We need an overhead travelling crane with a waste grab. Our customers run sorting sheds: the driver picks loose, damp, dusty waste out of a pit and drops it into a shredder's hopper. We'd build twelve a year. The hook is rated 3 t with the grab on it, and a dense bite can weigh 1.5 t. It's grab duty, so DIN 15400 group 3m or better for the hook. Sometimes the grab must come off so that the bare hook can lift shredder parts.

The shed is fixed. The runway rails are 22.5 m apart with their tops 7.7 m above the floor, column lines are 9 m apart, and we supply two bays of runway with columns. The roof steel starts 1.8 m above the rails. The pit is 4 m deep and the hopper's rim stands 4.5 m above the floor. The hook should get within 1.6 m of either rail and cover 11 m along the shed. Ten bites an hour, please, even from the far corner. The footings allow 17 t for everything that travels, empty. Supply is 380 V three-phase, and the motor ratings may add up to 17 kW. Fitters need access along the bridge to EN ISO 14122-3.

We're a steelwork shop. Our largest lathe swings 300 mm, and plate and bar come in 6 m lengths. I'd like the whole thing, runway included, to leave the works for about 90,000 dollars, so don't spend money on patterns or special sections unless they earn it.

---

## What the pit, hopper and roof ask for

The rated hook load is 3,000 × 9.81 = 29.4 kN. A 1.5 t bite leaves 1.5 t for the grab. From the pit's floor to above the hopper is 8.5 m plus clearance, so I take 10 m of lift. The roof leaves 1.8 m above the rails for girders, trolley and cables.

| Choice | Taken | Rejected, and why |
|---|---|---|
| Bridge | Two girders, trolley on top | Single girder, hoist below: with the same underside and hoist height, the tines sweep down to 3.79 m, under the hopper's rim |
| Girder ends | Bolted between the carriages | Girders on top of the carriages: even 850 deep, they bring the top to 390 + 850 + 40 + 665 = 1,945 mm |
| Grab | Six hydraulic tines, own pump, hung on the hook | Rope-closed grab: needs a second drum, and is slow to exchange for a bare hook |

With the trolley on top, the block rises between the girders and the lowest sweep of the tines is 5.03 m above the floor.

## Deep girders from thin plate

Each box is 1,200 deep, with 450 × 10 flanges and two 6 mm webs. The near web must carry walkway brackets and the electrical panel, which together take 835 mm of height. The undersides rise toward the ends to meet the 350 high carriages.

The hook hangs 250 mm off centre, so the far girder takes 950/1,400 = 68% of it. With half the trolley that is 24 kN at mid-span. Adding an estimated 4.9 t of girder, the moment is 24 × 22.5/4 + 48 × 22.5/8 = 270 kN m. The section modulus is 8.05 million mm³, so the stress is 34 MPa. The live load bends it about 6 mm.

Strength would allow a shallower box. Webs of 10 mm would add about 3 t and break the 17 t limit, so I keep 6 mm and stiffen them with diaphragms and lengthwise angles. Short stiffeners between the diaphragms support the rail at least every 750 mm along the trolley's travel.

## Wheels that fit a 300 mm lathe

The bridge wheels have 250 treads and 290 flanges; a 315 tread can't be turned here. One runway guides. On the other, the wheels have 70 between flanges on a 50 bar, to absorb span errors. Trolley wheels have 160 treads. The axle seats open downward and bolted bearing cartridges bridge the slots, so a wheel set drops out for service.

The price decides the rails: plain square bar, welded down, instead of rolled crane section.

## Hoist: three stages, four falls

Four falls put 29.4/4 = 7.4 kN in the 10 mm rope. The drum's pitch diameter is 250, so it needs 7.4 × 0.125 = 0.92 kN m. Ten metres of lift takes 40/(π × 0.25) = 51 turns.

A reduction of 35.5 in two stages means about 6:1 each. With a 19-tooth, module 4 pinion, the last wheel would be some 460 across. Three stages keep it at 284. The teeth are straight and unground, so expect some noise.

The lathe can't carry a round tool along a helix, so the rope beds on a floor and two flanks. A threaded guide keeps it in its groove. The hook nut's corners meet the block's cheeks after 16.6° each way, so the grab can't wind up its cable.

## What each motion needs and gets

| Motion | Needed | Available |
|---|---|---|
| Bridge, 30 m/min | 16.7 t × (0.15 rolling + 0.15 m/s²) = 5.0 kN | 5.6 kN from 2 × 1.5 kW |
| Trolley, 20 m/min | 3.9 t × (0.15 + 0.3) = 1.8 kN | 2.1 kN from 2 × 0.37 kW |
| Hoist, 8 m/min | 0.92 kN m at the drum | 1.2 kN m from 5.5 kW |
| Hoist brake | 920/35.5 = 26 N m | 80 N m |
| Pump | 25 L/min × 140 bar = 5.8 kW | 7.5 kW |

## Tines that close by pushing

Each cylinder has a 63 bore, 36 rod and 300 stroke. Pushing shuts the tine, so the full bore does the gripping: 14 MPa × 3,117 mm² = 43.6 kN. The lever is 238 mm open and 274 mm shut. At the tip, 1,039 mm from the pivot, that gives 10.0 kN open and 11.5 kN shut. The swing is 60°.

The pump hangs in the oil under its motor, inside the grab's body. Check valves hold the tines if the pump stops.

## Pieces, materials and processes

At twelve cranes a year, laser-cut plate, sawn stock and turned bar need almost no tooling.

| Pieces | Material | Process and its demand |
|---|---|---|
| Girders, carriages, runway, columns | S355; most diaphragms, short stiffeners and angles S235 | Laser and weld; plates under 6 m, girder splices staggered |
| Walkway, guardrails, cage | S235; platform beams S355 | Sawn stock, laser-cut and folded plate |
| Wheels, axles | 42CrMo4 | Turned; treads induction-hardened |
| Gear case and cover | Cast iron | Sand cast from one pattern; 2° draft |
| Gears and pinion shafts | 16MnCr5 | Turned, hobbed, case-hardened |
| Drum | S355 | Turned tube, welded ends |
| Sheaves | Ductile iron | Turned from bar slices; no pattern |
| Grab body, petals, ribs | S355 | Laser, roll, weld; pivots bored afterwards |
| Tine tips | Wear steel, 450 HB | Laser, bevelled, preheated and welded |
| Piston rods | S355 | Turned, ground, chromed |
| Pivot bushes | Phosphor bronze | Turned, pressed in |

Bought parts include motors, travel reducers, bearings, pump, valves, rope and switchgear. The hook is a No. 2.5, class T, rated 4 t in group 4m.

## Bringing power to a swinging grab

A conductor rail feeds the bridge. Flat cables in thirteen loops feed the trolley. A spring reel pays out the grab's cable, with its spool in the same plane as the grab's socket. Inside the grab, hoses run from one manifold to all six cylinders. The stop button drops the main contactor, and the brakes close.

## Assembly and service

1. Weld columns and runways.
2. Weld girders upside down from their top flanges, then the carriages; fit the wheel sets.
3. Bolt up and square the bridge, ream the joint dowels through both pieces, and fit walkway and cables.
4. Mesh the four gear shafts on the bench and lower them into the case together. Fit the drum, then mount the hoist on the trolley.
5. Build the grab, lower in its power unit, and pin tines and cylinders.
6. Shackle the grab to the hook and plug in its cable. The same joint frees the hook for other lifts.

Keeper plates hold the tine and cylinder pins, which are greased from their ends.

## Check against the brief

| Target | Verdict |
|---|---|
| 3 t hook, group 3m | Met: 4 t in group 4m |
| 1.5 t bite | Met on an estimated 1.3 t of grab: 1.7 t remains; to be weighed |
| 4 m pit | Met: tips reach 4.7 m down when open |
| 4.5 m hopper | Met: lowest sweep 5.03 m |
| 1.6 m from the rails | Met: 1.47 m at the stop switches, at both ends |
| 11 m along the shed | Met: 12.2 m between the stop switches |
| Two bays of runway | Met: three columns a side, 9 m apart |
| 1.8 m under the roof | Met: 1.51 m at the highest cable |
| 17 t travelling | Met on an estimate of 15 t; to be weighed |
| 17 kW of motors | Met: 16.7 kW, all for the 380 V supply |
| Ten bites an hour | To be tested: at full travel, 119 s of trolley, 150 s of hoisting and 23 s for the tines make 292 s, with the bridge moving meanwhile; ramps, slow zones and aiming have the other 68 s |
| Dust and damp | To be tested; panels have gaskets and filters |
| EN ISO 14122-3 | Met on the outer side and the ends: guard 1,100 to 1,117 mm high, no gap over 495, toe boards 100, in the cage too. Missed on the trolley's side: the girder's top is only 800 − 50 = 750 above the floor, so a handrail must be added along it, clear of the trolley. A gate onto the walkway and a ladder down the 1,220 to the cage's floor aren't in the model yet, and must be added too |
| 90,000 dollars | Not costed; bar rails, turned sheaves and the shared casting pattern serve it, but steel, bought parts and shop hours must be priced before release |

A guard 882 mm high would save only some post length, and miss the standard by 1,100 − 882 = 218 mm. The walkway's end rail meets its post 17 below the handrail's top, so the handrail stands at 1,117 and the end rail at 1,100. The knee rail leaves 462 below it and 495 above, where 500 is allowed. Toe boards of 60 would be 40 too low, so all are 100 high. Four of them stand on the cage's floor; there the top bar is 810 up, and the platform closes the guard 405 above it. Beside the web, each end stays open for 115 mm, where the cables pass. Against the low guard and boards, this takes about 70 kg more steel, 0.5% of the 15 t.

Ten ordinary panel wires won't pass the reel shaft's 10.2 bush, so that lead has thin-walled cores: four of 2.8 mm and six of 1.9 mm outside fill (4 × 2.8² + 6 × 1.9²)/10.2² = 51% of it. One tight spot remains. Under load the columns may let the runway close by an estimated 9 mm, against 12.5 mm of wheel float; this must be measured on the first crane. The bridge uses up the other 3.5 mm if it warms by 3.5/(22.5 × 0.012) = 13 K. Before release, heat and the rails' setting error must be added up, and the float wheels' 70 grooves widened to suit.

design.py (build123d, millimetres) builds the pieces and their assembly, and ends with product, the parts list, where each made piece names the folder of its shop programs. Part 1 of 6:

FILE: design.py
"""3 t double-girder bridge crane with an electro-hydraulic six-tine waste grab."""
from collections import defaultdict, namedtuple
from math import acos, atan2, copysign, cos, degrees, dist, hypot, pi, radians, sin, sqrt, tan

from build123d import *


# ---- Axes
SPAN = 22500
RAIL_Z = 7700  # top of the runway rails; the bridge's heights count from here
GAUGE = 1400  # between the trolley rails
HOOK_X, HOOK_Y = -2610, 250
BLOCK_DROP = 1550  # from the trolley rails down to the block's sheaves
GRAB_DROP = 480  # from those sheaves down to the grab's head
LIFT, HEADROOM = 10000, 600  # the hook's whole travel, and what is left of it upward
FALLS, ROPE_D = 4, 10
SWAY = 20  # the grab tilts so far on its shackle when it lands on a slope

# ---- Runway: two bays of welded beam on the corbels of the shed's columns
BAY, BAYS, RUNWAY_FAR = 9000, 2, 4650
BEAM_W, BEAM_H, BEAM_FLANGE_T, BEAM_WEB_T, BEAM_END_T = 300, 600, 15, 8, 12
BEAM_RIB_PITCH, BEAM_PLATE_L = 2250, 5992
EDGE_BREAK = 0.3  # all free cut edges are ground so by hand before blasting; it is drawn on the large flat plates only
COLUMN_OUT, COLUMN_W, COLUMN_T, COLUMN_END_T, CORBEL_H = 300, 800, 15, 20, 400  # the columns end at their corbels
COLUMN_H = RAIL_Z - 690
RUNWAY_BAR, RUNWAY_BAR_L, RUNWAY_BARS = 50, 5900, 3
CLIP_W, CLIP_L, CLIP_T, CLIPS = 50, 80, 20, 8  # pairs of clips to a length of rail
RUNWAY_STOP, RUNWAY_STOP_H = 120, 360
CONDUCTOR_IN, CONDUCTOR_Z, CONDUCTOR_L = 250, -110, 17200  # inboard of the right rail
RUNWAY_MID = RUNWAY_FAR - BAYS * BAY / 2
FLAG_L, FLAG_T, FLAG_LEAD = 700, 20, 100  # a stop switch passes 6 over its flag from FLAG_LEAD before the buffers meet
LIMITS = {"Bridge": (1000, 1500), "Trolley": (140, 440)}  # each direction's stop and slow-down switch, ahead of the frame's middle
HANGER_YS, COLLECTOR_Y = range(-8050, 8051, 2300), -1500

# ---- End carriages
CARRIAGE_L, CARRIAGE_W, CARRIAGE_BOX = 5160, 300, 260
CARRIAGE_LOW, CARRIAGE_TOP = 40, 390
CARRIAGE_WEB_T, FLANGE_T = 8, 10
CARRIAGE_WEB_H = CARRIAGE_TOP - CARRIAGE_LOW - 2 * FLANGE_T
CARRIAGE_MID = (CARRIAGE_TOP + CARRIAGE_LOW) / 2
CARRIAGE_END_W, END_T = 400, 20
WHEELBASE = 4200
WHEEL_PAD, WHEEL_PAD_T, PAD_TOOLING = 200, 20, [(-80, 0), (80, 0)]  # the cartridge covers the two tooling holes
JOINT_W, JOINT_PAD_T = 650, 25  # where a girder is bolted on
JOINT_BOLTS = [(s * 275, z) for s in (-1, 1) for z in (-125, -60, 60, 125)]
JOINT_DOWELS = [(s * 275, 0) for s in (-1, 1)]

# ---- Girders
GIRDER_TOP, GIRDER_LOW = 800, -400
GIRDER_W, GIRDER_BOX, WEB_T = 450, 400, 6
GIRDER_HALF = SPAN / 2 - CARRIAGE_BOX / 2 - JOINT_PAD_T - END_T
TAPER_FROM, TAPER_TO, TAPER_R = 9350, 10650, 30
FLANGE_SPLICE, WEB_SPLICE, MIDDLE_PLATES = 6000, 5400, 3  # three plates lie between the outer splices
GIRDER_ROOM = GIRDER_BOX - 2 * WEB_T
WEB_H = GIRDER_TOP - GIRDER_LOW - 2 * FLANGE_T
DIAPHRAGM_H, END_DIAPHRAGM_H, STIFFENER_H, RAIL_SPAN, SNIPE = 1150, 850, 300, 750, 25
WEB_ANGLE, WEB_ANGLE_L, WEB_ANGLE_DOWN = 50, 6000, 380
TROLLEY_BAR, TROLLEY_BAR_L = 40, 5300
TROLLEY_STOP, TROLLEY_STOP_H = 80, 180
LUG_XS, LUG_W, LUG_H = (-3570, -2090, 850), 200, 175

# ---- Wheel sets. The bridge's tread is 250 and not 315, since the lathe swings 300
WheelSet = namedtuple("WheelSet", "name tread flange width groove wide seat shoulder journal bearing ring spigot slot face cap cap_t circle bolt drive")
BRIDGE_SET = WheelSet("Bridge", 250, 290, 100, 55, 70, 70, 55, 45, 85, 28, 100, 50, 150, 170, 16, 140, 12, 40)
TROLLEY_SET = WheelSet("Trolley", 160, 190, 80, 45, 56, 36, 35, 30, 62, 16, 75, 36, 62, 125, 12, 102, 10, 25)
Gearmotor = namedtuple("Gearmotor", "start width boss offset d length lug wall bolt")
BRIDGE_DRIVE = Gearmotor(180, 130, 80, 140, 200, 440, (150, 60), 130, 16)
TROLLEY_DRIVE = Gearmotor(86, 100, 58, 110, 140, 300, (0, -110), 62, 10)
TORQUE_LUG, TORQUE_SLEEVE = (10, 30), (5, 35)  # from the gearmotor's face; the lug floats on its rubber bush
KEYS = {25: (8, 7, 4), 28: (8, 7, 4), 36: (10, 8, 5), 38: (10, 8, 5), 40: (12, 8, 5), 42: (12, 8, 5),
        48: (14, 9, 5.5), 60: (18, 11, 7), 70: (20, 12, 7.5)}  # DIN 6885: width, height, depth in the shaft
KEY_L = {25: 40, 28: 40, 36: 56, 38: 25, 40: 80, 42: 28, 48: 63, 60: 40, 70: 80}
END_WASHER_T, SHIM_T = 8, 1  # a pack of shims sets an axle's end float to 0.2
SEAL_SQUEEZE = 1.6  # on the diameter; the seals are drawn at their free size
PRESS, SEAT, SLIP = 0.04, 0.016, 0.04  # a shaft is so much over its hub, over its bearing or coupling, or under what slides on it
G_HALF, G_QUARTER = 20.955, 13.157  # ISO 228 G1/2 and G1/4
PIPE_PITCH = {G_HALF: 1.814, G_QUARTER: 1.337}
CORE = {3: 2.5, 5: 4.2, 6: 5, 8: 6.8, 10: 8.5, 12: 10.2, 16: 14, 20: 17.5, 24: 22, G_HALF: 19, G_QUARTER: 11.8}  # tap drills
CLEAR = {3: 3.4, 5: 5.5, 6: 6.6, 8: 9, 10: 11, 12: 13.5, 16: 17.5, 20: 22}

# ---- Walkway, platform and cage
WEB_Y = -(GAUGE + GIRDER_BOX) / 2  # the near girder's outer face
FLOOR_Z, FLOOR_T, TOE_H = 50, 5, 100
BRACKET_H, BRACKET_W = 100, 50
PAD, PAD_T = 100, 6  # spreads a bracket's load on a thin web
POST, POST_Y = 50, -1425
POST_XS = [-10200, *range(-9575, 7000, 1500), 8200]
POST_LOW = FLOOR_Z - FLOOR_T - BRACKET_H
HANDRAIL_Z, HANDRAIL_D, KNEE_Z, KNEE_D = 1150, 34, 625, 27  # the top of the walkway's end rail is level with HANDRAIL_Z, 1100 above the floor
WALK_LENGTHS = 4
WALK_L = (POST_XS[-1] - POST_XS[0]) / WALK_LENGTHS
PLATFORM_XS, PLATFORM_Y, PLATFORM_END, LOOP_X = (POST_XS[-1], 9380, 10280), -2825, 10560, 10680
DIAPHRAGM_XS = [x + BRACKET_W / 2 - 5 for x in (*POST_XS, *PLATFORM_XS[1:])]  # one behind each bracket's web
CAGE_YS, CAGE_L, CAGE_BAR, CAGE_LEVELS = (-2200, -1420), 1160, 40, (-380, -760, -1195)
HATCH, HATCH_LAP, HATCH_T = 600, 25, 4
HATCH_AT = (sum(PLATFORM_XS[1:]) / 2, sum(CAGE_YS) / 2)
SIGN_H, SIGN_T, SIGN_Z = 590, 1.5, 485
SAFETY_SIGN_X, SAFETY_SIGN_L, LOAD_SIGN_X, LOAD_SIGN_L = -6580, 3660, 8825, 1220
HORN_AT = (8980, -2720)
HORN_LEAD_AT = (9200, WEB_Y - 70)
FLOODLIGHT_AT = (PLATFORM_XS[1] + 50, CAGE_YS[0], CAGE_LEVELS[-1] - CAGE_BAR / 2)
END_POST_XS, END_POST_Y, END_BOARD_H = (POST_XS[0], PLATFORM_END - POST), WEB_Y - 140, 100  # the cables pass behind these posts
CONDUIT_XS, CONDUIT_OUT, CONDUIT_Z, CONDUIT_D, SADDLE_PITCH = (-10900, 9700), 20, 130, 25, 1200

# ---- Festoon, behind the far girder
TRACK_Y, TRACK_Z, TRACK_L, TRACK = 1150, 560, 21800, 40  # underside of the C-track
TRACK_ARM_XS = range(-10450, 10500, 1900)
LOOPS, FESTOON_END, TOW_X = 13, 10850, -220
SADDLE_DROP, SADDLE_D, LOOP_LOW = 130, 66, -610
TOW_Z, TOW_OUT = 125, 1330

# ---- Panels
Panel = namedtuple("Panel", "name w h d")
BRIDGE_PANEL, TROLLEY_PANEL = Panel("Bridge", 800, 450, 200), Panel("Trolley", 650, 330, 220)
BRIDGE_PANEL_AT, TROLLEY_PANEL_AT = (9960, WEB_Y - 20, 555), (-665, -275, 335)
PANEL_T, LID_SKIRT, LID_SCREW, LID_PLAY = 1.5, 28, 18, 0.3
GLAND_Z, SIGNAL_GLAND_Z, GEAR_PLATE_Z, GEAR_PLATE_T = 50, 125, 9.5, 5  # the logic relay's leads pass in front of the breakers
EARTH_X, EARTH_Z, EARTH_LID_Y = -240, 140, 135  # the studs of box and lid
PANEL_LAMP = (-95, 150)
STOP_BUTTON_AT = (150, 140)
VENT, VENT_AT, VENT_SCREWS = 120, (60, 95), [(-68, 0), (68, 0)]  # in both side walls
SWITCHGEAR = {"Isolator": (75, 100, 90), "Breaker bank": (108, 90, 75), "Main contactor": (55, 120, 120),
              "Transformer": (110, 120, 100), "Bridge inverter": (110, 220, 160), "Radio receiver": (100, 160, 60),
              "Hoist inverter": (140, 200, 170), "Trolley inverter": (72, 140, 130), "Grab starter": (45, 140, 100),
              "Power supply": (40, 125, 115), "Logic relay": (180, 70, 70), "Branch breakers": (198, 90, 75)}
BOARD_W, BOARD_H, BOARD_T, STANDOFF = 90, 60, 1.6, 12
BOARD_HOLES = [(x, y) for x in (-40, 40) for y in (-25, 25)]
PANEL_GEAR = {"Bridge": {"Breaker bank": (-280, 0), "Transformer": (-160, 0), "Main contactor": (-65, 0), "Bridge inverter": (30, 0),
                         "Radio receiver": (150, 0), "Isolator": (280, 0)},
              "Trolley": {"Hoist inverter": (-190, 0), "Trolley inverter": (-75, -25), "Grab starter": (-5, -25), "Power supply": (45, -25),
                          "Branch breakers": (168, -58), "Logic relay": (168, 70)}}
GLANDS = {"Bridge": {"power": (-70, "Main contactor"), "left motor": (-15, "Bridge inverter"), "right motor": (30, "Bridge inverter"),
                     "travel": (75, "Bridge inverter"), "horn": (120, "Radio receiver"), "control": (185, "Radio receiver"), "supply": (280, "Isolator")},
          "Trolley": {"resistor": (-245, "Hoist inverter"), "hoist": (-145, "Hoist inverter"), "near motor": (-100, "Trolley inverter"),
                      "far motor": (-55, "Trolley inverter"), "grab": (-5, "Grab starter"), "power": (205, "Branch breakers"),
                      "height": (85, "Logic relay"), "load": (130, "Logic relay"), "travel": (175, "Logic relay"), "control": (240, "Logic relay")}}
FLAT_CABLES = {"power": (32, 27, 10), "control": (50, 42, 7)}  # the gland's thread, the cable's width and its thickness
BOARD_AT, BOARD_PLUGS = (10, 102), {"J1": (-28, 10), "J2": (-5, -20), "J3": (20, 10)}

# ---- Trolley; its heights count from its rails
TROLLEY_Z = RAIL_Z + GIRDER_TOP + TROLLEY_BAR
TROLLEY_L, TROLLEY_BASE, TROLLEY_MID = 1310, 1100, -250
FRAME_LOW, FRAME_TOP, FRAME_T, FRAME_GAP = 15, 155, 12, 100
FRAME_MID, FRAME_STRIP_L = (FRAME_LOW + FRAME_TOP) / 2, 860
CROSS_XS, CROSS_W, CROSS_H, CROSS_TOP = (-605, -330, 180), 80, 120, 100
CROSS_L = GAUGE - FRAME_GAP - 2 * FRAME_T
SHEAVE_BEAM_Y, SHEAVE_BEAM_Z, SHEAVE_BEAM_W, SHEAVE_BEAM_T = 285, -8, 200, 25
ROPE_NOTCH = (-5, 95)  # along the sheave beam's near edge
SWITCH_OUT = 85  # a travel switch stands so far off its wall
RESISTOR_AT, RESISTOR_L, RESISTOR_H, RESISTOR_D, RESISTOR_PLATE_T = (490, -195, -160), 450, 300, 260, 10  # between the girders
RESISTOR_BOLTS = [(i * (RESISTOR_L / 2 + 15), j * RESISTOR_H / 3) for i in (-1, 1) for j in (-1, 1)]
BUFFERS = {"Bridge": (100, 60, 16), "Trolley": (63, 50, 10)}  # diameter, length, stud

# ---- Hoist
DRUM_X, DRUM_Z = -90, 225
DRUM_PITCH_D, DRUM_D, DRUM_BORE, DRUM_DISC_D, DRUM_DISC_T = 250, 247, 220, 290, 12
DRUM_FROM, DRUM_L, GROOVE_PITCH, GROOVE_R = -424, 696, 11.5, 5.3  # DIN 15061
GROOVE_OPENING = 80  # the lathe takes no round tool along a helix, so the drum beds the rope on a floor and two flanks
GROOVE_FLOOR = ROPE_D * tan(radians(45 - GROOVE_OPENING / 4))  # all three touch the rope
DRUM_SEAT, DRUM_SEAT_L, DRUM_END_D = 222, 4, 236  # both end plates centre in turned seats; the rope guide passes the far one
HUB_RECESS, HUB_FLOOR, HUB_END = 186, 6, 24  # from the tube's end
SLEEVE_FLANGE, SLEEVE_FLANGE_T, SLEEVE_CIRCLE, SLEEVE_BOLTS, SLEEVE_SPIGOT = 176, 10, 150, 8, 120  # the drum's barrel coupling
BARRELS, BARREL_CIRCLE, CROWN_END = 12, 95, 38
OUTPUT_D, OUTPUT_ZS = 48, (102, 178)  # the output shaft's end, from the gearbox's joint face
ROPE_Y = DRUM_FROM + 52 * GROOVE_PITCH  # where the rope leaves the drum
DROP_A_DEGREE = pi * DRUM_PITCH_D / 360 / FALLS
ROPE_WALK = GROOVE_PITCH / 360 / DROP_A_DEGREE  # along the drum, for each mm of lift
STAND_T, STAND_YS, FOOT_T, FOOT_L = 15, (-455, 300), 15, 150
STAND_LOW = CROSS_TOP + 2 * FOOT_T
STAND = [(-370, STAND_LOW), (220, STAND_LOW), (220, 300), (15, 380), (-250, 380), (-370, 190)]
GUIDE_RODS, GUIDE_ROD_D = [(185, -45), (185, 45)], 25  # from the drum's axis
GUIDE_D, GUIDE_FROM, GUIDE_NUT, GUIDE_TO = 290, -14, 10, 40  # along the drum, from where the rope leaves it
GUIDE_BORE, GUIDE_ROOT, GUIDE_ROOT_W, GUIDE_SHROUD = 242, 249, 2.4, DRUM_PITCH_D + ROPE_D + 2
GUIDE_SLOT_X, GUIDE_SLOT_W, GUIDE_SCREW_R, FOLLOWER_T = 110, 14, 136, 10
ROLLER_D, ROLLER_W, ROLLER_LEAD, ROLLER_NIP = 50, 13, 25, 1  # its tyre presses the rope so many degrees before it leaves
ROLLER_AXLE_D, ROLLER_AXLE_L, ROLLER_THREAD, ROLLER_THREAD_L = 10, 50, 8, 13  # its axle is a shoulder screw, ISO 7379
GEAR_TILT = 13.5  # the line of shafts rises toward the motor
Stage = namedtuple("Stage", "module pinion wheel pinion_z wheel_z bore")
STAGES = [Stage(4, 19, 69, (0, 50), (2, 48), 60), Stage(3, 19, 61, (-50, -14), (-48, -16), 42),
          Stage(2, 23, 70, (10, 42), (12, 40), 38)]
BACKLASH = 0.1  # of the module; it leaves room for what the quench distorts
SHAFT_XS = [sum(s.module * (s.pinion + s.wheel) / 2 for s in STAGES[:k]) for k in range(4)]
BEARINGS = {"6206": (30, 62, 16), "6307": (35, 80, 21), "6210": (50, 90, 20), "22209": (45, 85, 28)}
SHAFT_BEARINGS = ("6210", "6307", "6206", "6206")
CASE_RADII, CASE_WALL, SPINE_RADII, DRAFT = (176, 106), 26, (105, 82), 2
CASE_ROOM, CASE_FLOOR, CASE_HALF = 55, 70, 85  # from the joint face
CASE_SEAT = 62  # where the screws' heads bear
CASE_MOUNT, SEAL_BORES = 170, (72, 47)
CASE_DOWEL, CASE_DOWEL_DEPTH, CASE_SLOT_L = 12, 16, 14
OUTPUT_CAP, INPUT_CAP, CAP_T, CAP_LEAD = (130, 112), (110, 88), 8, 4  # diameter, screw circle
BELL_L, BELL_CIRCLE = 150, 110
MOTOR_FLANGE, MOTOR_CIRCLE, MOTOR_SPIGOT, MOTOR_SHAFT, MOTOR_L = 300, 265, 230, 38, 330  # IEC 132 B5

# ---- Sheaves and hook block
SHEAVE_PITCH_D, SHEAVE_D, SHEAVE_W, SHEAVE_Y = 200, 224, 32, 75
SHEAVE_FLANK = 22.5  # half the opening of the groove, DIN 15061
SHEAVE_PIN, SPACER_L, CHEEK_T = 35, 17.5, 12
TOP_SHEAVE_Z, TOP_SHEAVE_TURN = -150, 37
DEAD_END_AT, SOCKET_L = (-SHEAVE_PITCH_D / 2, HOOK_Y + SHEAVE_Y, -75), 150
LOAD_PIN, SOCKET_W, DEAD_END_GAP, DEAD_END_T = 20, 36, 38, 15  # the socket hangs free, so its whole load shears the pin
DEAD_END_GRIP, DEAD_END_SWING = DEAD_END_GAP + 2 * DEAD_END_T, 10
TOP_GUARD_R, TOP_GUARD_T = SHEAVE_D / 2 + 3, 4
CROSSHEAD_W, CROSSHEAD_D, CROSSHEAD_H, CROSSHEAD_Z, TRUNNION = 70, 90, 45, -100, 30
COVER_D, COVER_H, COVER_T, COVER_Y = 236, 20, 2, 103
THRUST_BORE, THRUST_D, THRUST_H = 40, 68, 19  # thrust ball bearing 51208, ISO 104
CROSSHEAD_BORE = THRUST_BORE + 0.5
HOOK_NUT_Z, HOOK_NUT_L, HOOK_PIN_Z = CROSSHEAD_Z + CROSSHEAD_H / 2 + THRUST_H, 32, -33
HOOK_NUT_D, HOOK_NUT_FLATS = 80, 56  # its corners meet the cheeks, so the grab cannot wind up its cable
SWIVEL = degrees(acos(HOOK_NUT_FLATS / HOOK_NUT_D) - acos(CROSSHEAD_W / HOOK_NUT_D))
HOOK_L, HOOK_BOWL_R, HOOK_SHANK, HOOK_PITCH = 250, 31.5, 36, 4  # DIN 15401 No. 2.5
HOOK_TOP_Z, HOOK_THREAD_Z, HOOK_NECK_Z = -25, HOOK_NUT_Z - 4.5, -124  # under its thread the shank is turned to the bearing's bore
HOOK_BOWL_Z = HOOK_TOP_Z - HOOK_L
SHACKLE_BAR, SHACKLE_PIN, SHACKLE_GAP, SHACKLE_L = 25, 28, 43, 95
SHACKLE_BOW, SHACKLE_WAIST_R = 68, 50
SHACKLE_Z = HOOK_BOWL_Z - HOOK_BOWL_R - SHACKLE_L - SHACKLE_PIN / 2

# ---- Cable reel
REEL_AT = (840, 260, 105)  # the spool's middle lies over the grab's socket
REEL_D, REEL_RIM, REEL_DISC, REEL_SPOKES, REEL_SPOKE_W, REEL_T = 750, 28, 350, 8, 40, 4
REEL_CORE_D, REEL_W, REEL_Y, REEL_HUB_D, REEL_CABLE_D = 324, 140, -280, 50, 20
REEL_WINDING = REEL_CORE_D / 2 + 1.5 * REEL_CABLE_D
REEL_TURN, REEL_ENTRY, REEL_ENTRY_ANGLE, REEL_LAYER = -35, 115, 225, 5  # turns to a layer; three stay on at the lowest hook
REEL_BOX_D, REEL_BOX_H, REEL_GRIP_R, REEL_GRIP_L, REEL_BOX_CIRCLE = 220, 70, 85, 36, 240
SPRING_Y, SPRING_W, SPRING_EARS = 95, 90, [(-175, -40), (-175, 40)]

# ---- Grab: (radius, height) from the top of its head ring
TINES = 6
BODY_D, BODY_T, BODY_LOW, RING_T = 660, 8, -1060, 20
RING_D, RING_BORE, HEAD_CIRCLE, HEAD_BOLTS, HEAD_COVER_D = 700, 570, 610, 12, 680
TANK_TOP, TANK_T, TANK_LID_D, TANK_CIRCLE, TANK_BOLTS, TANK_BORE = -700, 15, 560, 530, 8, 500
GASKET_T, PUMP_HOLE, FEED_HOLE = 2, 232, 33
RIM_Z, OIL_Z, DRAIN_H, DRAIN_ARC = TANK_TOP - TANK_T - GASKET_T, -850, 25, 14  # a slot under each window drains the gutter round the lid
WINDOW_BAYS, WINDOW_ZS, WINDOW_ARC, FRONT_BAY, SEAM = (90, 210, 330), (-660, -260), 30, 270, 30
HAND_HOLE_ZS, HAND_COVER_ZS, HAND_BOLT_ZS = (-450, -280), (-505, -225), (-480, -250)
HAND_HOLE_ARC, HAND_COVER_ARC = 17, 23
HOSE_HOLE_ZS, HOSE_D, FILTER_HOSE_Z, MAIN_HOSE_D, PUMP_PIPE_D = (-284, -620), 12, -545, 20, 16
HOSE_BEND, HOSE_DROP_R, HOSE_SPREAD = 60, 262, 13  # SAE 100R17 DN 6 bends to R50, and the return's EN 854 2TE DN 12 to R70
HOSE_HOLES = [(360 * k / TINES, z) for k in range(TINES) for z in HOSE_HOLE_ZS] + [(FRONT_BAY + a, FILTER_HOSE_Z) for a in (-5, 5)]
FILTER_R, FILTER_D, SHELF_Z = 410, 130, -685
MOTOR_Y, MANIFOLD_AT = 85, (-200, -125)  # on the tank's lid
LID_PORTS = {"breather": (-205, 60), "switch": (205, 60), "return": (-20, -215)}
SOCKET_R, SOCKET_ANGLE, SOCKET_H, EYE_BOLT_X = 230, -60, 105, 255
PIVOT, ROD_PIN = (420, -1040), (720, -1070)
PIVOT_D, CYLINDER_PIN_D = 50, 35
CYLINDER_L, CYLINDER_LEAN = 930, 19
BORE, ROD_D, STROKE, BARREL_D = 63, 36, 300, 76
TOP_PIN = (ROD_PIN[0] - CYLINDER_L * sin(radians(CYLINDER_LEAN)), ROD_PIN[1] + CYLINDER_L * cos(radians(CYLINDER_LEAN)))
RIB_GAP, RIB_T, PIVOT_BOSS_D, PIVOT_BUSH_D = 90, 15, 85, 60
TINE_W = RIB_GAP + 2 * RIB_T
FORK_GAP, FORK_T = TINE_W + 4, 20
HOOD, HOOD_W, HOOD_T, HOOD_R = [(RING_D / 2, -RING_T), (500, -155), (500, -215)], 150, 6, 20
COLLAR, COLLAR_T = [(BODY_D / 2, -45), (420, -170)], 6
PETAL_CENTRE, PETAL_RADII, PETAL_T, PETAL_BLANK_W = (450, -1480), (335, 1000), 8, 800
PETAL_SPANS = [(0, 60, 10, (75, 150, 380)), (0, 10, -52, (380, 372, 310)), (1, -52, -81, (310, 205, 75))]  # arc, from, to, half widths
BACK_CENTRE, BACK_R, BACK_FROM, BACK_TO, BACK_SINK, BACK_T = (440, -1410), 505, 39, -66, 10, 8
KNUCKLE, NOSE_DEPTH = (655, -885), 50
TIP_L, TIP_T, TIP_NOSE, TIP_BEVEL, TIP_SHANK = 165, 25, 20, 30, 140  # the shank lies on the petal, between the ribs
EYE_D, EYE_L, EYE_BORE, EYE_FLAT = 65, 86, 42, 28
BARREL_FROM, BARREL_TO, PISTON_HOME, PISTON_L, BARREL_FLAT = 44, 480, 50, 65, 35.5  # from the top pin
GLAND_FROM = PISTON_HOME + PISTON_L + STROKE
PORT_ZS, GUARD_BOLT_ZS = (64, 425), (150, 380)
GUARD_FROM, GUARD_FACE_TO, GUARD_TO, GUARD_WS, GUARD_DEPTHS, GUARD_OUT, GUARD_T = 60, 520, 760, (150, 215), (100, 190), 78, 4
KEEPER_L, KEEPER_W, KEEPER_T, KEEPER_BITE, KEEPER_BOLTS = 80, 30, 6, 6, 50
MANIFOLD_L, MANIFOLD_W, MANIFOLD_H, GALLERY_Y, GALLERY_Z, GALLERY_L = 250, 80, 80, 18, 42, 205
MANIFOLD_PORT_XS, MANIFOLD_FEED_X, MANIFOLD_BOLT_XS = range(35, 200, 32), 228, (25, 175)
SANDWICH = 40  # the height of a sandwich valve, ISO 4401-03
VALVE_PORTS = {"A": (-8.75, 0), "B": (8.75, 0), "P": (0, -10.4), "T": (0, 10.4)}  # ISO 4401-03, looking at the manifold's face
VALVE_SCREWS = [(-21.5, 15.5), (-21.5, -15.5), (19, 16.25), (19, -16.25)]  # ISO 4401-03

PX, NX, PY, NY, PZ, NZ = (1, 0, 0), (-1, 0, 0), (0, 1, 0), (0, -1, 0), (0, 0, 1), (0, 0, -1)
ON = (Align.CENTER, Align.CENTER, Align.MIN)
UNDER = (Align.CENTER, Align.CENTER, Align.MAX)
SIDES = (-1, 1)


# ---- Geometry and features that many pieces share

def at(x=0, y=0, z=0, up=PZ, along=None):
    """A place whose z points along up; unless along is given, its x is level and its y points upward."""
    along = along or (PX if abs(up[2]) == 1 else Vector(PZ).cross(Vector(up)))
    return Plane((x, y, z), x_dir=along, z_dir=up).location


def polar(r, angle, centre=(0, 0)):
    return (centre[0] + r * cos(radians(angle)), centre[1] + r * sin(radians(angle)))


def bolt_circle(d, count=4, start=45, centre=(0, 0)):
    return [polar(d / 2, start + 360 * k / count, centre) for k in range(count)]


def outline(*corners):
    """A polygon; a third number rounds that corner."""
    with BuildSketch() as sketch:
        Polygon(*[c[:2] for c in corners], align=None)
        for x, y, r in [c for c in corners if len(c) == 3]:
            fillet(sketch.vertices().sort_by_distance((x, y, 0))[0], r)
    return sketch.sketch


def beside(line, gap):
    """The polyline that runs gap to the left of the given one."""
    ways = [atan2(b[1] - a[1], b[0] - a[0]) for a, b in zip(line, line[1:])]
    return [polar(gap / cos((b - a) / 2), degrees(a + b) / 2 + 90, p) for p, a, b in zip(line, ways[:1] + ways, ways + ways[-1:])]


def rounded(line, left, right):
    """The polyline with a radius at each corner: one for left turns, one for right turns."""
    turns = [(b[0] - a[0]) * (c[1] - b[1]) - (b[1] - a[1]) * (c[0] - b[0]) for a, b, c in zip(line, line[1:], line[2:])]
    return [line[0], *[(*p, left if turn > 0 else right) for p, turn in zip(line[1:], turns)], line[-1]]


def folded_strip(line, t, r, width):
    """A strip folded to a polyline in XZ; its thickness lies to the left of the line."""
    with BuildPart() as strip:
        extrude(Plane.XZ * outline(*rounded(line, r + t, r), *rounded(beside(line, t), r, r + t)[::-1]), width / 2, both=True)
    return strip.part


def belt(r0, r1, length):
    """Two circles, length apart along x, and what lies between their tangents."""
    lean = degrees(acos((r0 - r1) / length))
    a, b, c, d = polar(r0, lean), polar(r0, -lean), polar(r1, -lean, (length, 0)), polar(r1, lean, (length, 0))
    with BuildSketch() as sketch:
        with BuildLine():
            ThreePointArc(a, (-r0, 0), b)
            Line(b, c)
            ThreePointArc(c, (length + r1, 0), d)
            Line(d, a)
        make_face()
    return sketch.sketch


def holes(d, spots):
    """Through holes along z in the part that is being built."""
    with Locations(*spots):
        Hole(d / 2)


def pockets(d, depth, places):
    """Blind holes that go down from each place."""
    with Locations(*places):
        Cylinder(d / 2, depth, align=UNDER, mode=Mode.SUBTRACT)


def blind_threads(d, depth, places):
    pockets(d, depth, places)
    pockets(CORE[d], depth + d / 2, places)


def boss(d, z0, z1, spots=((0, 0),), mode=Mode.ADD):
    with Locations(*[(x, y, z0) for x, y in spots]):
        Cylinder(d / 2, z1 - z0, align=ON, mode=mode)


def block(xs, ys, zs, mode=Mode.ADD):
    with Locations((sum(xs) / 2, sum(ys) / 2, sum(zs) / 2)):
        Box(abs(xs[1] - xs[0]), abs(ys[1] - ys[0]), abs(zs[1] - zs[0]), mode=mode)


def groove(d0, d1, z0, z1):
    revolve(Plane.XZ * outline((d0 / 2, z0), (d1 / 2, z0), (d1 / 2, z1), (d0 / 2, z1)), Axis.Z, mode=Mode.SUBTRACT)


def turn(start, outside, inside=(), edge=1):
    """Revolves steps (diameter, up to z) that begin at z = start; outer corners get a lead-in chamfer."""
    def side(steps):
        return [p for (d, z), z0 in zip(steps, [start] + [s[1] for s in steps]) for p in (Vector(d / 2, z0), Vector(d / 2, z))]

    points, corners = side(outside) + side(inside or [(0, outside[-1][1])])[::-1], []
    for a, b, c in zip(points[-1:] + points, points, points[1:] + points[:1]):
        size = min(edge, (a - b).length / 2 - 0.2, (c - b).length / 2 - 0.2)
        broken = b.X > 0 and (b - a).cross(c - b).Z > 0 and size >= 0.29
        corners += [b + (a - b).normalized() * size, b + (c - b).normalized() * size] if broken else [b]
    revolve(Plane.XZ * outline(*[(p.X, p.Y) for p in corners]), Axis.Z)


def key_seat(d, middle):
    """A DIN 6885 A seat on the +x side of a shaft."""
    width, height, depth = KEYS[d]
    with BuildSketch(Plane.YZ.offset(d / 2 - depth)) as seat:
        with Locations((0, middle)):
            SlotOverall(KEY_L[d], width, rotation=90)
    extrude(seat.sketch, height, mode=Mode.SUBTRACT)


def keyway_top(d):
    return d / 2 + KEYS[d][1] - KEYS[d][2] + 0.3


def keyway(d, z0, z1):
    block((0, keyway_top(d)), (-KEYS[d][0] / 2, KEYS[d][0] / 2), (z0, z1), Mode.SUBTRACT)


def keeper_holes(pin_d, centre, angle):
    """The two bolts of a keeper plate that lies toward angle from its pin."""
    middle = polar(pin_d / 2 - KEEPER_BITE + KEEPER_W / 2, angle, centre)
    return [polar(KEEPER_BOLTS / 2, angle + s * 90, middle) for s in SIDES]


def flat(length, width, t, *drilled):
    """A rectangular plate about its middle, with groups of holes (diameter, spots)."""
    with BuildPart() as plate:
        with BuildSketch():
            Rectangle(length, width)
        extrude(amount=t)
        for d, spots in drilled:
            holes(d, spots)
    return plate.part


def dressed(plate, along=None):
    """The flat plate with the edges of its outline and windows broken; or only those along one axis, where its ends are welded."""
    with BuildPart() as part:
        add(plate)
        faces = part.faces().filter_by(Axis.Z)
        wires = [face.outer_wire() for face in faces] + [wire for face in faces for wire in face.inner_wires() if len(wire.edges()) > 1]
        edges = ShapeList(edge for wire in wires for edge in wire.edges())
        chamfer(edges.filter_by(along) if along else edges, EDGE_BREAK)
    return part.part


def disc(d, t, *drilled):
    with BuildPart() as plate:
        with BuildSketch():
            Circle(d / 2)
        extrude(amount=t)
        for hole, spots in drilled:
            holes(hole, spots)
    return plate.part


def hollow_section(w, h, wall, length):
    with BuildPart() as tube:
        with BuildSketch():
            RectangleRounded(w, h, 2 * wall)
            RectangleRounded(w - 2 * wall, h - 2 * wall, wall, mode=Mode.SUBTRACT)
        extrude(amount=length)
    return tube.part


def sleeve(d, bore, length, edge=0.5):
    with BuildPart() as ring:
        turn(0, [(d, length)], [(bore, length)], edge)
    return ring.part


MIDDLE = [(0, 0)]


# ---- Runway

def make_runway_flange():
    return dressed(flat(BEAM_PLATE_L, BEAM_W, BEAM_FLANGE_T), Axis.X)


def make_runway_web():
    return flat(BEAM_PLATE_L, BEAM_H - 2 * BEAM_FLANGE_T, BEAM_WEB_T)


def make_runway_end():
    return dressed(flat(BEAM_W, BEAM_H, BEAM_END_T))


def make_runway_rib():
    w, h = BEAM_W / 2 - 15, BEAM_H / 2 - BEAM_FLANGE_T
    with BuildPart() as rib:
        extrude(outline((0, SNIPE - h), (SNIPE, -h), (w, -h), (w, h), (SNIPE, h), (0, h - SNIPE)), BEAM_WEB_T)
    return rib.part


def make_runway_rail():
    return flat(RUNWAY_BAR, RUNWAY_BAR, RUNWAY_BAR_L)


def make_rail_clip():
    return flat(CLIP_W, CLIP_L, CLIP_T)


def make_runway_stop():
    return hollow_section(RUNWAY_STOP, RUNWAY_STOP, 8, RUNWAY_STOP_H)


def make_column_flange():
    return dressed(flat(BEAM_W, COLUMN_H / 2, COLUMN_T), Axis.Y)


def make_column_web():
    return flat(COLUMN_W - 2 * COLUMN_T, COLUMN_H / 2, BEAM_WEB_T)


def make_column_base():
    return dressed(flat(COLUMN_W + 200, BEAM_W + 100, COLUMN_END_T, (33, [(i * (COLUMN_W / 2 + 50), j * 130) for i in SIDES for j in SIDES])))  # for M30 anchors


def make_column_cap():
    return dressed(flat(COLUMN_OUT + COLUMN_W + BEAM_W / 2, BEAM_W, COLUMN_END_T))


def make_corbel():
    with BuildPart() as plate:
        extrude(outline((-BEAM_W / 2, 0), (-BEAM_W / 2, -150), (COLUMN_OUT, -CORBEL_H), (COLUMN_OUT, 0)), COLUMN_END_T)
    return plate.part


def make_conductor_bracket():
    return flat(280, 50, 8, (CLEAR[8], [(140 + BEAM_WEB_T / 2 + PAD_T - CONDUCTOR_IN, 0)]))


# ---- Girders

BELLY = [(FLANGE_SPLICE, GIRDER_LOW), (TAPER_FROM, GIRDER_LOW), (TAPER_TO, CARRIAGE_LOW), (GIRDER_HALF, CARRIAGE_LOW)]
BELLY_LINE = [(x - FLANGE_SPLICE, z - GIRDER_LOW) for x, z in BELLY]


def make_middle_flange():
    return dressed(flat(2 * FLANGE_SPLICE / MIDDLE_PLATES, GIRDER_W, FLANGE_T), Axis.X)


def make_top_end_flange():
    return dressed(flat(GIRDER_HALF - FLANGE_SPLICE, GIRDER_W, FLANGE_T), Axis.X)


def bottom_end_blank():
    return folded_strip(BELLY_LINE, FLANGE_T, TAPER_R, GIRDER_W)


def make_bottom_end_flange():
    with BuildPart() as flange:
        add(bottom_end_blank())
        chamfer(flange.faces().filter_by(Axis.Y).edges().filter_by(Axis.Z, reverse=True), EDGE_BREAK)
    return flange.part


def make_middle_web():
    return flat(2 * WEB_SPLICE / MIDDLE_PLATES, WEB_H, WEB_T)


def make_end_web():
    edge = rounded(beside([(WEB_SPLICE, GIRDER_LOW), *BELLY[1:]], FLANGE_T), TAPER_R, TAPER_R + FLANGE_T)
    corners = [*edge, (GIRDER_HALF, GIRDER_TOP - FLANGE_T), (WEB_SPLICE, GIRDER_TOP - FLANGE_T)]
    with BuildPart() as web:
        extrude(outline(*[(x - WEB_SPLICE, *rest) for x, *rest in corners]), WEB_T)
    return web.part


def bulkhead(height):
    """Hangs from the top flange; the snipes clear the long seams."""
    w = GIRDER_ROOM / 2
    return outline((-w, -height), (w, -height), (w, -SNIPE), (w - SNIPE, 0), (SNIPE - w, 0), (-w, -SNIPE))


def diaphragm(height, t):
    with BuildPart() as plate:
        extrude(bulkhead(height), t)
        with BuildSketch():
            with Locations((0, -420)):
                SlotOverall(400, 140, rotation=90)
            with Locations(*[(s * GIRDER_ROOM / 2, -WEB_ANGLE_DOWN) for s in SIDES]):
                Rectangle(2 * WEB_ANGLE, WEB_ANGLE + 10, align=(Align.CENTER, Align.MAX))
        extrude(amount=t, mode=Mode.SUBTRACT)
    return plate.part


def make_diaphragm():
    return diaphragm(DIAPHRAGM_H, WEB_T)


def make_end_diaphragm():
    return diaphragm(END_DIAPHRAGM_H, FLANGE_T)


def make_rail_stiffener():
    with BuildPart() as plate:
        extrude(bulkhead(STIFFENER_H), WEB_T)
    return plate.part


def make_web_angle():
    with BuildPart() as bar:
        extrude(outline((0, 0), (WEB_ANGLE, 0), (WEB_ANGLE, 5), (5, 5), (5, WEB_ANGLE), (0, WEB_ANGLE)), WEB_ANGLE_L)
    return bar.part


def make_girder_end_plate():
    low, waist, top = [z - CARRIAGE_MID for z in (CARRIAGE_LOW + FLANGE_T / 2, CARRIAGE_TOP, GIRDER_TOP)]
    half = [(JOINT_W / 2, low - 15), (JOINT_W / 2, waist), (GIRDER_W / 2, waist + 150), (GIRDER_W / 2, top)]
    with BuildPart() as plate:
        extrude(outline(*half, *[(-x, y) for x, y in half[::-1]]), END_T)
        holes(CLEAR[20], JOINT_BOLTS)
        holes(20, JOINT_DOWELS)
        holes(30, [(0, waist + 100)])  # vents the box
    return dressed(plate.part)


def make_trolley_rail():
    return flat(TROLLEY_BAR, TROLLEY_BAR, TROLLEY_BAR_L)


def make_trolley_stop():
    return hollow_section(TROLLEY_STOP, TROLLEY_STOP, 6, TROLLEY_STOP_H)


def make_lifting_lug():
    with BuildPart() as lug:
        extrude(outline((-LUG_W / 2, 0), (LUG_W / 2, 0), (0, LUG_H, 45)), 15)
        holes(50, [(0, 65)])
    return lug.part


def make_switch_flag():
    return dressed(flat(FLAG_L, 120, FLAG_T))


# ---- End carriages

def axle_seats(bore, slot, spots):
    """Bores that are open downward: a wheel goes in and out on its axle, and the cartridge bridges the slot."""
    holes(bore, spots)
    for x, y in spots:
        block((x - slot / 2, x + slot / 2), (y - 2 * bore, y), (-bore, bore), Mode.SUBTRACT)


def make_carriage_top():
    return dressed(flat(CARRIAGE_L, CARRIAGE_W, FLANGE_T), Axis.X)


def make_carriage_bottom():
    return dressed(flat(WHEELBASE - 400, CARRIAGE_W, FLANGE_T), Axis.X)


def make_carriage_web():
    axles = [(s * WHEELBASE / 2, BRIDGE_SET.tread / 2 - CARRIAGE_MID) for s in SIDES]
    with BuildPart() as web:
        add(flat(CARRIAGE_L, CARRIAGE_WEB_H, CARRIAGE_WEB_T))
        axle_seats(BRIDGE_SET.spigot + 4, BRIDGE_SET.slot + 10, axles)
    return web.part


def make_carriage_diaphragm():
    return flat(CARRIAGE_BOX - 2 * CARRIAGE_WEB_T, CARRIAGE_WEB_H, CARRIAGE_WEB_T, (80, MIDDLE))


def make_carriage_end():
    return dressed(flat(CARRIAGE_END_W, CARRIAGE_TOP - CARRIAGE_LOW, END_T, (BUFFERS["Bridge"][2], MIDDLE)))


def wheel_pad(bore):
    with BuildPart() as pad:
        add(flat(WHEEL_PAD, WHEEL_PAD, WHEEL_PAD_T, (BRIDGE_SET.bolt, bolt_circle(BRIDGE_SET.circle)), (CLEAR[6], PAD_TOOLING)))
        axle_seats(bore, BRIDGE_SET.slot, MIDDLE)
    return pad.part


def make_wheel_pad():
    return wheel_pad(BRIDGE_SET.spigot)


def make_joint_pad():
    return flat(JOINT_W, CARRIAGE_WEB_H - 20, JOINT_PAD_T, (20, JOINT_BOLTS + JOINT_DOWELS))


def make_collector_arm():
    with BuildPart() as arm:
        extrude(outline((0, 160), (-270, 160, 30), (-270, -250, 30), (-80, -250), (-80, -190), (-210, -190, 15), (-210, 80, 15), (0, 80)), 10)
        holes(CLEAR[10], [(-140, -220), (-100, -220)])
    return arm.part


def make_switch_bracket():
    return flat(50, 110, 6, (18, [(0, 55 - SWITCH_OUT)]))  # M18 x 1


# ---- Wheel sets, in two sizes; z runs along the axle, toward the drive

def wheel(size, between_flanges):
    """The wheels on one rail guide; those on the other are wide enough to float over the error in the span."""
    half, gap, r = size.width / 2, between_flanges / 2, size.tread / 2
    with BuildPart() as part:
        turn(-half, [(size.flange, half)], [(size.seat, half)], 2)
        groove(2 * r, size.flange + 2, -gap, gap)
        keyway(size.seat, -half, half)
    return part.part


def axle(size, drive=None):
    inner = size.face - size.ring
    journal = size.journal + SEAT
    neck = (2 * inner + size.width / 2) / 3
    steps = [(journal, -inner), (size.shoulder, -neck), (size.seat + 6, -size.width / 2), (size.seat + PRESS, neck), (size.shoulder, inner)]
    with BuildPart() as part:
        if drive:
            end = drive.start + drive.width - 1
            turn(-size.face - 1, [*steps, (journal, drive.start), (size.drive - SLIP, end)])
            key_seat(size.drive, drive.start + drive.width / 2)
            blind_threads(drive.bolt, 30, [at(z=end)])
        else:
            turn(-size.face - 1, [*steps, (journal, size.face + 1)])
        key_seat(size.seat, 0)
    return part.part


def cartridge(size, through):
    """Bearing housing: its spigot is the pilot, the outer ring slides in its H7 seat, and its shoulder takes the shims."""
    with BuildPart() as part:
        turn(-size.ring, [(size.spigot - 2 * SLIP, 0), (size.cap, size.cap_t)],
             [(size.bearing, SHIM_T), (size.bearing - 8, 4), (size.journal + 2 if through else 0, size.cap_t)], 0.5)
        holes(CLEAR[size.bolt], bolt_circle(size.circle))
    return part.part


def torque_boss(drive):
    return sleeve(2.5 * drive.bolt, drive.bolt, drive.start + TORQUE_SLEEVE[0] - drive.wall, 0)


def make_bridge_wheel():
    return wheel(BRIDGE_SET, BRIDGE_SET.groove)


def make_bridge_float_wheel():
    return wheel(BRIDGE_SET, BRIDGE_SET.wide)


def make_bridge_axle():
    return axle(BRIDGE_SET)


def make_bridge_drive_axle():
    return axle(BRIDGE_SET, BRIDGE_DRIVE)


def make_bridge_blind_cartridge():
    return cartridge(BRIDGE_SET, False)


def make_bridge_open_cartridge():
    return cartridge(BRIDGE_SET, True)


def make_bridge_torque_boss():
    return torque_boss(BRIDGE_DRIVE)


def make_trolley_wheel():
    return wheel(TROLLEY_SET, TROLLEY_SET.groove)


def make_trolley_float_wheel():
    return wheel(TROLLEY_SET, TROLLEY_SET.wide)


def make_trolley_axle():
    return axle(TROLLEY_SET)


def make_trolley_drive_axle():
    return axle(TROLLEY_SET, TROLLEY_DRIVE)


def make_trolley_blind_cartridge():
    return cartridge(TROLLEY_SET, False)


def make_trolley_open_cartridge():
    return cartridge(TROLLEY_SET, True)


def make_trolley_torque_boss():
    return torque_boss(TROLLEY_DRIVE)


# ---- Walkway, platform, cage

WALK_W, PLATFORM_W = WEB_Y - POST_Y - POST / 2, WEB_Y - PLATFORM_Y - POST / 2
PLATFORM_L = PLATFORM_END - PLATFORM_XS[0]
PLATFORM_MID = (PLATFORM_XS[0] + PLATFORM_L / 2, WEB_Y - PLATFORM_W / 2)
POST_L = HANDRAIL_Z - POST_LOW

SIDE_L, FRONT_L, DROP_L, RETURN_L = POST_Y - PLATFORM_Y, LOOP_X - PLATFORM_XS[0], HANDRAIL_Z - KNEE_Z, LOOP_X - PLATFORM_XS[2] - POST / 2
WALK_END_L, PLATFORM_END_L, COPE_SHORT = END_POST_Y - POST_Y - POST, END_POST_Y - PLATFORM_Y - POST / 2, 6
END_BOARD_LS = (WALK_END_L - 12, PLATFORM_END_L - POST / 2 - FLOOR_T)
CAGE_W, CAGE_DEEP = PLATFORM_XS[2] - PLATFORM_XS[1], CAGE_YS[1] - CAGE_YS[0]


def channel(length):
    h = BRACKET_H / 2
    with BuildPart() as bar:
        extrude(outline((-h, 0), (h, 0), (h, BRACKET_W), (h - 5, BRACKET_W), (h - 5, 5), (5 - h, 5), (5 - h, BRACKET_W), (-h, BRACKET_W)), length)
    return bar.part


def pipe(d, length, start=PZ, end=NZ):
    """Guardrail tube; start and end are the inward normals of its saw cuts."""
    with BuildPart() as tube:
        with BuildSketch(Plane.XY.offset(-d)):
            Circle(d / 2)
            Circle(d / 2 - 2, mode=Mode.SUBTRACT)
        extrude(amount=length + 2 * d)
        split(bisect_by=Plane((0, 0, 0), z_dir=start))
        split(bisect_by=Plane((0, 0, length), z_dir=end))
    return tube.part


def make_weld_pad():
    return flat(PAD, PAD, PAD_T)


def make_walkway_bracket():
    return channel(WALK_W - PAD_T)


def make_platform_beam():
    return channel(PLATFORM_W - PAD_T)


def make_walkway_floor():
    return folded_strip([(0, 0), (WALK_W, 0), (WALK_W, FLOOR_T + TOE_H)], FLOOR_T, 6, WALK_L)


def make_platform_floor():
    def local(x, y):
        return x - PLATFORM_MID[0], y - PLATFORM_MID[1]

    with BuildPart() as floor:
        with BuildSketch():
            Rectangle(PLATFORM_L, PLATFORM_W)
            with Locations(local(*HATCH_AT)):
                RectangleRounded(HATCH, HATCH, 30, mode=Mode.SUBTRACT)
        extrude(amount=FLOOR_T)
        holes(CLEAR[6], bolt_circle(70, 2, 0, local(*HORN_AT)))
        holes(25.5, [local(*HORN_LEAD_AT)])
    return dressed(floor.part)


def make_hatch():
    with BuildPart() as lid:
        with BuildSketch():
            RectangleRounded(HATCH + 2 * HATCH_LAP, HATCH + 2 * HATCH_LAP, 20)
            with Locations((HATCH / 2 - 60, 0)):
                SlotOverall(120, 30, rotation=90, mode=Mode.SUBTRACT)
        extrude(amount=HATCH_T)
    return dressed(lid.part)


def make_front_toe_board():
    return dressed(flat(PLATFORM_L, TOE_H, FLOOR_T))


def make_side_toe_board():
    """Its notch fits over the corner post's pad."""
    end, h = (SIDE_L - POST - FLOOR_T) / 2, TOE_H / 2
    with BuildPart() as board:
        extrude(outline((-end, -h), (end - PAD / 2, -h), (end - PAD / 2, PAD_T - h), (end, PAD_T - h), (end, h), (-end, h)), FLOOR_T)
    return dressed(board.part)


def notched_post(length):
    with BuildPart() as post:
        add(hollow_section(POST, POST, 2.5, length))
        holes(HANDRAIL_D, [at(0, 0, length, PX)])
    return post.part


def make_post():
    return notched_post(POST_L)


def make_corner_post():
    return hollow_section(POST, POST, 2.5, HANDRAIL_Z + HANDRAIL_D / 2 - FLOOR_Z - PAD_T)


def make_platform_post():
    return hollow_section(POST, POST, 2.5, POST_L + HANDRAIL_D / 2)


def make_handrail():
    return pipe(HANDRAIL_D, WALK_L)


def make_knee_rail():
    return pipe(KNEE_D, WALK_L)


def make_side_handrail():
    return pipe(HANDRAIL_D, SIDE_L - POST)


def make_front_handrail():
    return pipe(HANDRAIL_D, FRONT_L - POST / 2, end=(0, 1, -1))


def make_loop_drop():
    return pipe(HANDRAIL_D, DROP_L, start=(1, 0, 1), end=(1, 0, -1))


def make_loop_return():
    return pipe(HANDRAIL_D, RETURN_L, end=(0, -1, -1))


def make_side_knee_rail():
    return pipe(KNEE_D, SIDE_L - POST)


def make_front_knee_rail():
    return pipe(KNEE_D, PLATFORM_XS[2] - PLATFORM_XS[0])


def make_walkway_end_rail():
    return pipe(HANDRAIL_D, WALK_END_L)


def make_platform_end_rail():
    """Its far end is coped to the front rail."""
    with BuildPart() as rail:
        add(pipe(HANDRAIL_D, PLATFORM_END_L - COPE_SHORT))
        holes(HANDRAIL_D, [at(0, 0, PLATFORM_END_L, PX)])
    return rail.part


def make_walkway_end_board():
    return dressed(flat(END_BOARD_LS[0], END_BOARD_H, FLOOR_T))


def make_platform_end_board():
    return dressed(flat(END_BOARD_LS[1], END_BOARD_H, FLOOR_T))


def make_cage_upright():
    return hollow_section(POST, POST, 2.5, CAGE_L)


def make_cage_long_bar():
    return hollow_section(CAGE_BAR, CAGE_BAR, 2, CAGE_W - POST)


def make_cage_short_bar():
    return hollow_section(CAGE_BAR, CAGE_BAR, 2, CAGE_DEEP - POST)


def make_cage_floor():
    with BuildPart() as floor:
        with BuildSketch():
            Rectangle(CAGE_W, CAGE_DEEP)
            with GridLocations(CAGE_W, CAGE_DEEP, 2, 2):
                Rectangle(POST + 10, POST + 10, mode=Mode.SUBTRACT)
        extrude(amount=FLOOR_T)
    return dressed(floor.part)


def make_cage_long_board():
    return dressed(flat(CAGE_W - POST, TOE_H, FLOOR_T))


def make_cage_short_board():
    return dressed(flat(CAGE_DEEP - POST, TOE_H, FLOOR_T))


def make_safety_sign():
    return dressed(flat(SAFETY_SIGN_L, SIGN_H, SIGN_T))


def make_capacity_sign():
    return dressed(flat(LOAD_SIGN_L, SIGN_H, SIGN_T))


# ---- Festoon

TRACK_ARM_L = TRACK_Y + WEB_Y - PAD_T + 30
TOW_FROM = GAUGE / 2 + FRAME_GAP / 2 + FRAME_T
TOW_DROP = TOW_Z + GIRDER_TOP + TROLLEY_BAR - TRACK_Z + 45
TOW_LEGS, TOW_BEND = (TOW_OUT - TOW_FROM, TOW_DROP, TOW_OUT - TRACK_Y + 30), 100


def make_track_arm():
    with BuildPart() as arm:
        add(hollow_section(40, 40, 3, TRACK_ARM_L))
        holes(CLEAR[8], [at(0, 0, TRACK_ARM_L - 30, PY)])
    return arm.part


def make_tow_arm():
    out, down, back = TOW_LEGS
    with BuildPart() as arm:
        with BuildLine() as path:
            FilletPolyline((0, 0, 0), (0, out, 0), (0, out, -down), (0, out - back, -down), radius=TOW_BEND)
        with BuildSketch(Plane.XZ):
            Circle(HANDRAIL_D / 2)
            Circle(HANDRAIL_D / 2 - 4, mode=Mode.SUBTRACT)
        sweep(path=path.line)
    return arm.part


# ---- Panels: the back lies in XY, and the glands sit in the wall at -y

def tray(w, h, depth):
    """Four sides folded up from one sheet, with relieved corners."""
    corner = 4 * PANEL_T  # the corners are welded shut and dressed before painting; the weld metal is left out
    with BuildPart() as part:
        for across, along, angle in ((w, h, 0), (h, w, 90)):
            line = [(-across / 2, depth), (-across / 2, 0), (across / 2, 0), (across / 2, depth)]
            add(folded_strip(line, PANEL_T, PANEL_T, along - corner), rotation=(0, 0, angle))
    return part.part


def panel_bolts(panel):
    return [(i * (panel.w / 2 - 45), j * (panel.h / 2 - 45)) for i in SIDES for j in SIDES]


def gear_screws(name, x=0, y=0):
    return [(x, y + s * (SWITCHGEAR[name][1] / 2 + 10)) for s in SIDES]


def gland_place(panel, name):
    x, gear = GLANDS[panel.name][name]
    return at(x, -panel.h / 2, SIGNAL_GLAND_Z if gear == "Logic relay" else GLAND_Z, NY)


def panel_box(panel):
    with BuildPart() as box:
        add(tray(panel.w, panel.h, panel.d))
        holes(CLEAR[8], panel_bolts(panel))
        holes(6.4, [at(0, s * panel.h / 4, panel.d + PANEL_T + 2 - LID_SCREW, PX) for s in SIDES])
        for name in GLANDS[panel.name]:
            pockets(FLAT_CABLES.get(name, [25])[0] + 0.5, 5, [gland_place(panel, name)])
        pockets(6, 5, [at(EARTH_X, panel.h / 2, EARTH_Z, PY)])
        vent = Plane(at(0, *VENT_AT, PX))
        with BuildSketch(vent):
            RectangleRounded(VENT, VENT, 4)
            with Locations(*VENT_SCREWS):
                Circle(CLEAR[5] / 2)
        extrude(amount=panel.w, both=True, mode=Mode.SUBTRACT)
        if panel is TROLLEY_PANEL:
            pockets(25.5, 5, [at(-panel.w / 2, *PANEL_LAMP, NX)])
    return box.part


def panel_lid(panel):
    with BuildPart() as lid:
        add(tray(panel.w + 2 * (PANEL_T + LID_PLAY), panel.h + 2 * PANEL_T + 1, LID_SKIRT))
        holes(CLEAR[5], [at(0, s * panel.h / 4, LID_SCREW, PX) for s in SIDES])
        holes(6, [(EARTH_X, -EARTH_LID_Y)])
        if panel is BRIDGE_PANEL:
            holes(25.5, [(STOP_BUTTON_AT[0], -STOP_BUTTON_AT[1]), PANEL_GEAR["Bridge"]["Isolator"]])
    return lid.part


def gear_plate(panel):
    screws = [p for name, spot in PANEL_GEAR[panel.name].items() for p in gear_screws(name, *spot)]
    board = [(4.2, [(BOARD_AT[0] + x, BOARD_AT[1] + y) for x, y in BOARD_HOLES])] if panel is TROLLEY_PANEL else []
    return flat(panel.w - 50, panel.h - 50, GEAR_PLATE_T, (CLEAR[8], panel_bolts(panel)), (5, screws), *board)


def make_bridge_panel_box():
    return panel_box(BRIDGE_PANEL)


def make_bridge_panel_lid():
    return panel_lid(BRIDGE_PANEL)


def make_bridge_gear_plate():
    return gear_plate(BRIDGE_PANEL)


def make_bridge_panel_rail():
    return flat(40, BRIDGE_PANEL.h - 30, 20, (8, [(0, y) for _, y in panel_bolts(BRIDGE_PANEL)[:2]]))


def make_trolley_panel_box():
    return panel_box(TROLLEY_PANEL)


def make_trolley_panel_lid():
    return panel_lid(TROLLEY_PANEL)


def make_trolley_gear_plate():
    return gear_plate(TROLLEY_PANEL)


def make_trolley_panel_rail():
    with BuildPart() as rail:
        block((-20, 20), (15 - TROLLEY_PANEL.h / 2, TROLLEY_PANEL_AT[2]), (0, 20))
        holes(8, [(0, y) for _, y in panel_bolts(TROLLEY_PANEL)[:2]])
    return rail.part


def make_valve_board():
    return flat(BOARD_W, BOARD_H, BOARD_T, (3.2, BOARD_HOLES))


# ---- Trolley frame

SHEAVE_BEAM_X, SHEAVE_BEAM_L = sum(CROSS_XS[1:]) / 2, CROSS_XS[2] - CROSS_XS[1] - CROSS_W
CROSS_LOW = CROSS_TOP - CROSS_H
FOOT_BOLTS, FOOT_OFFSET = [(0, -20), (0, 50)], 65
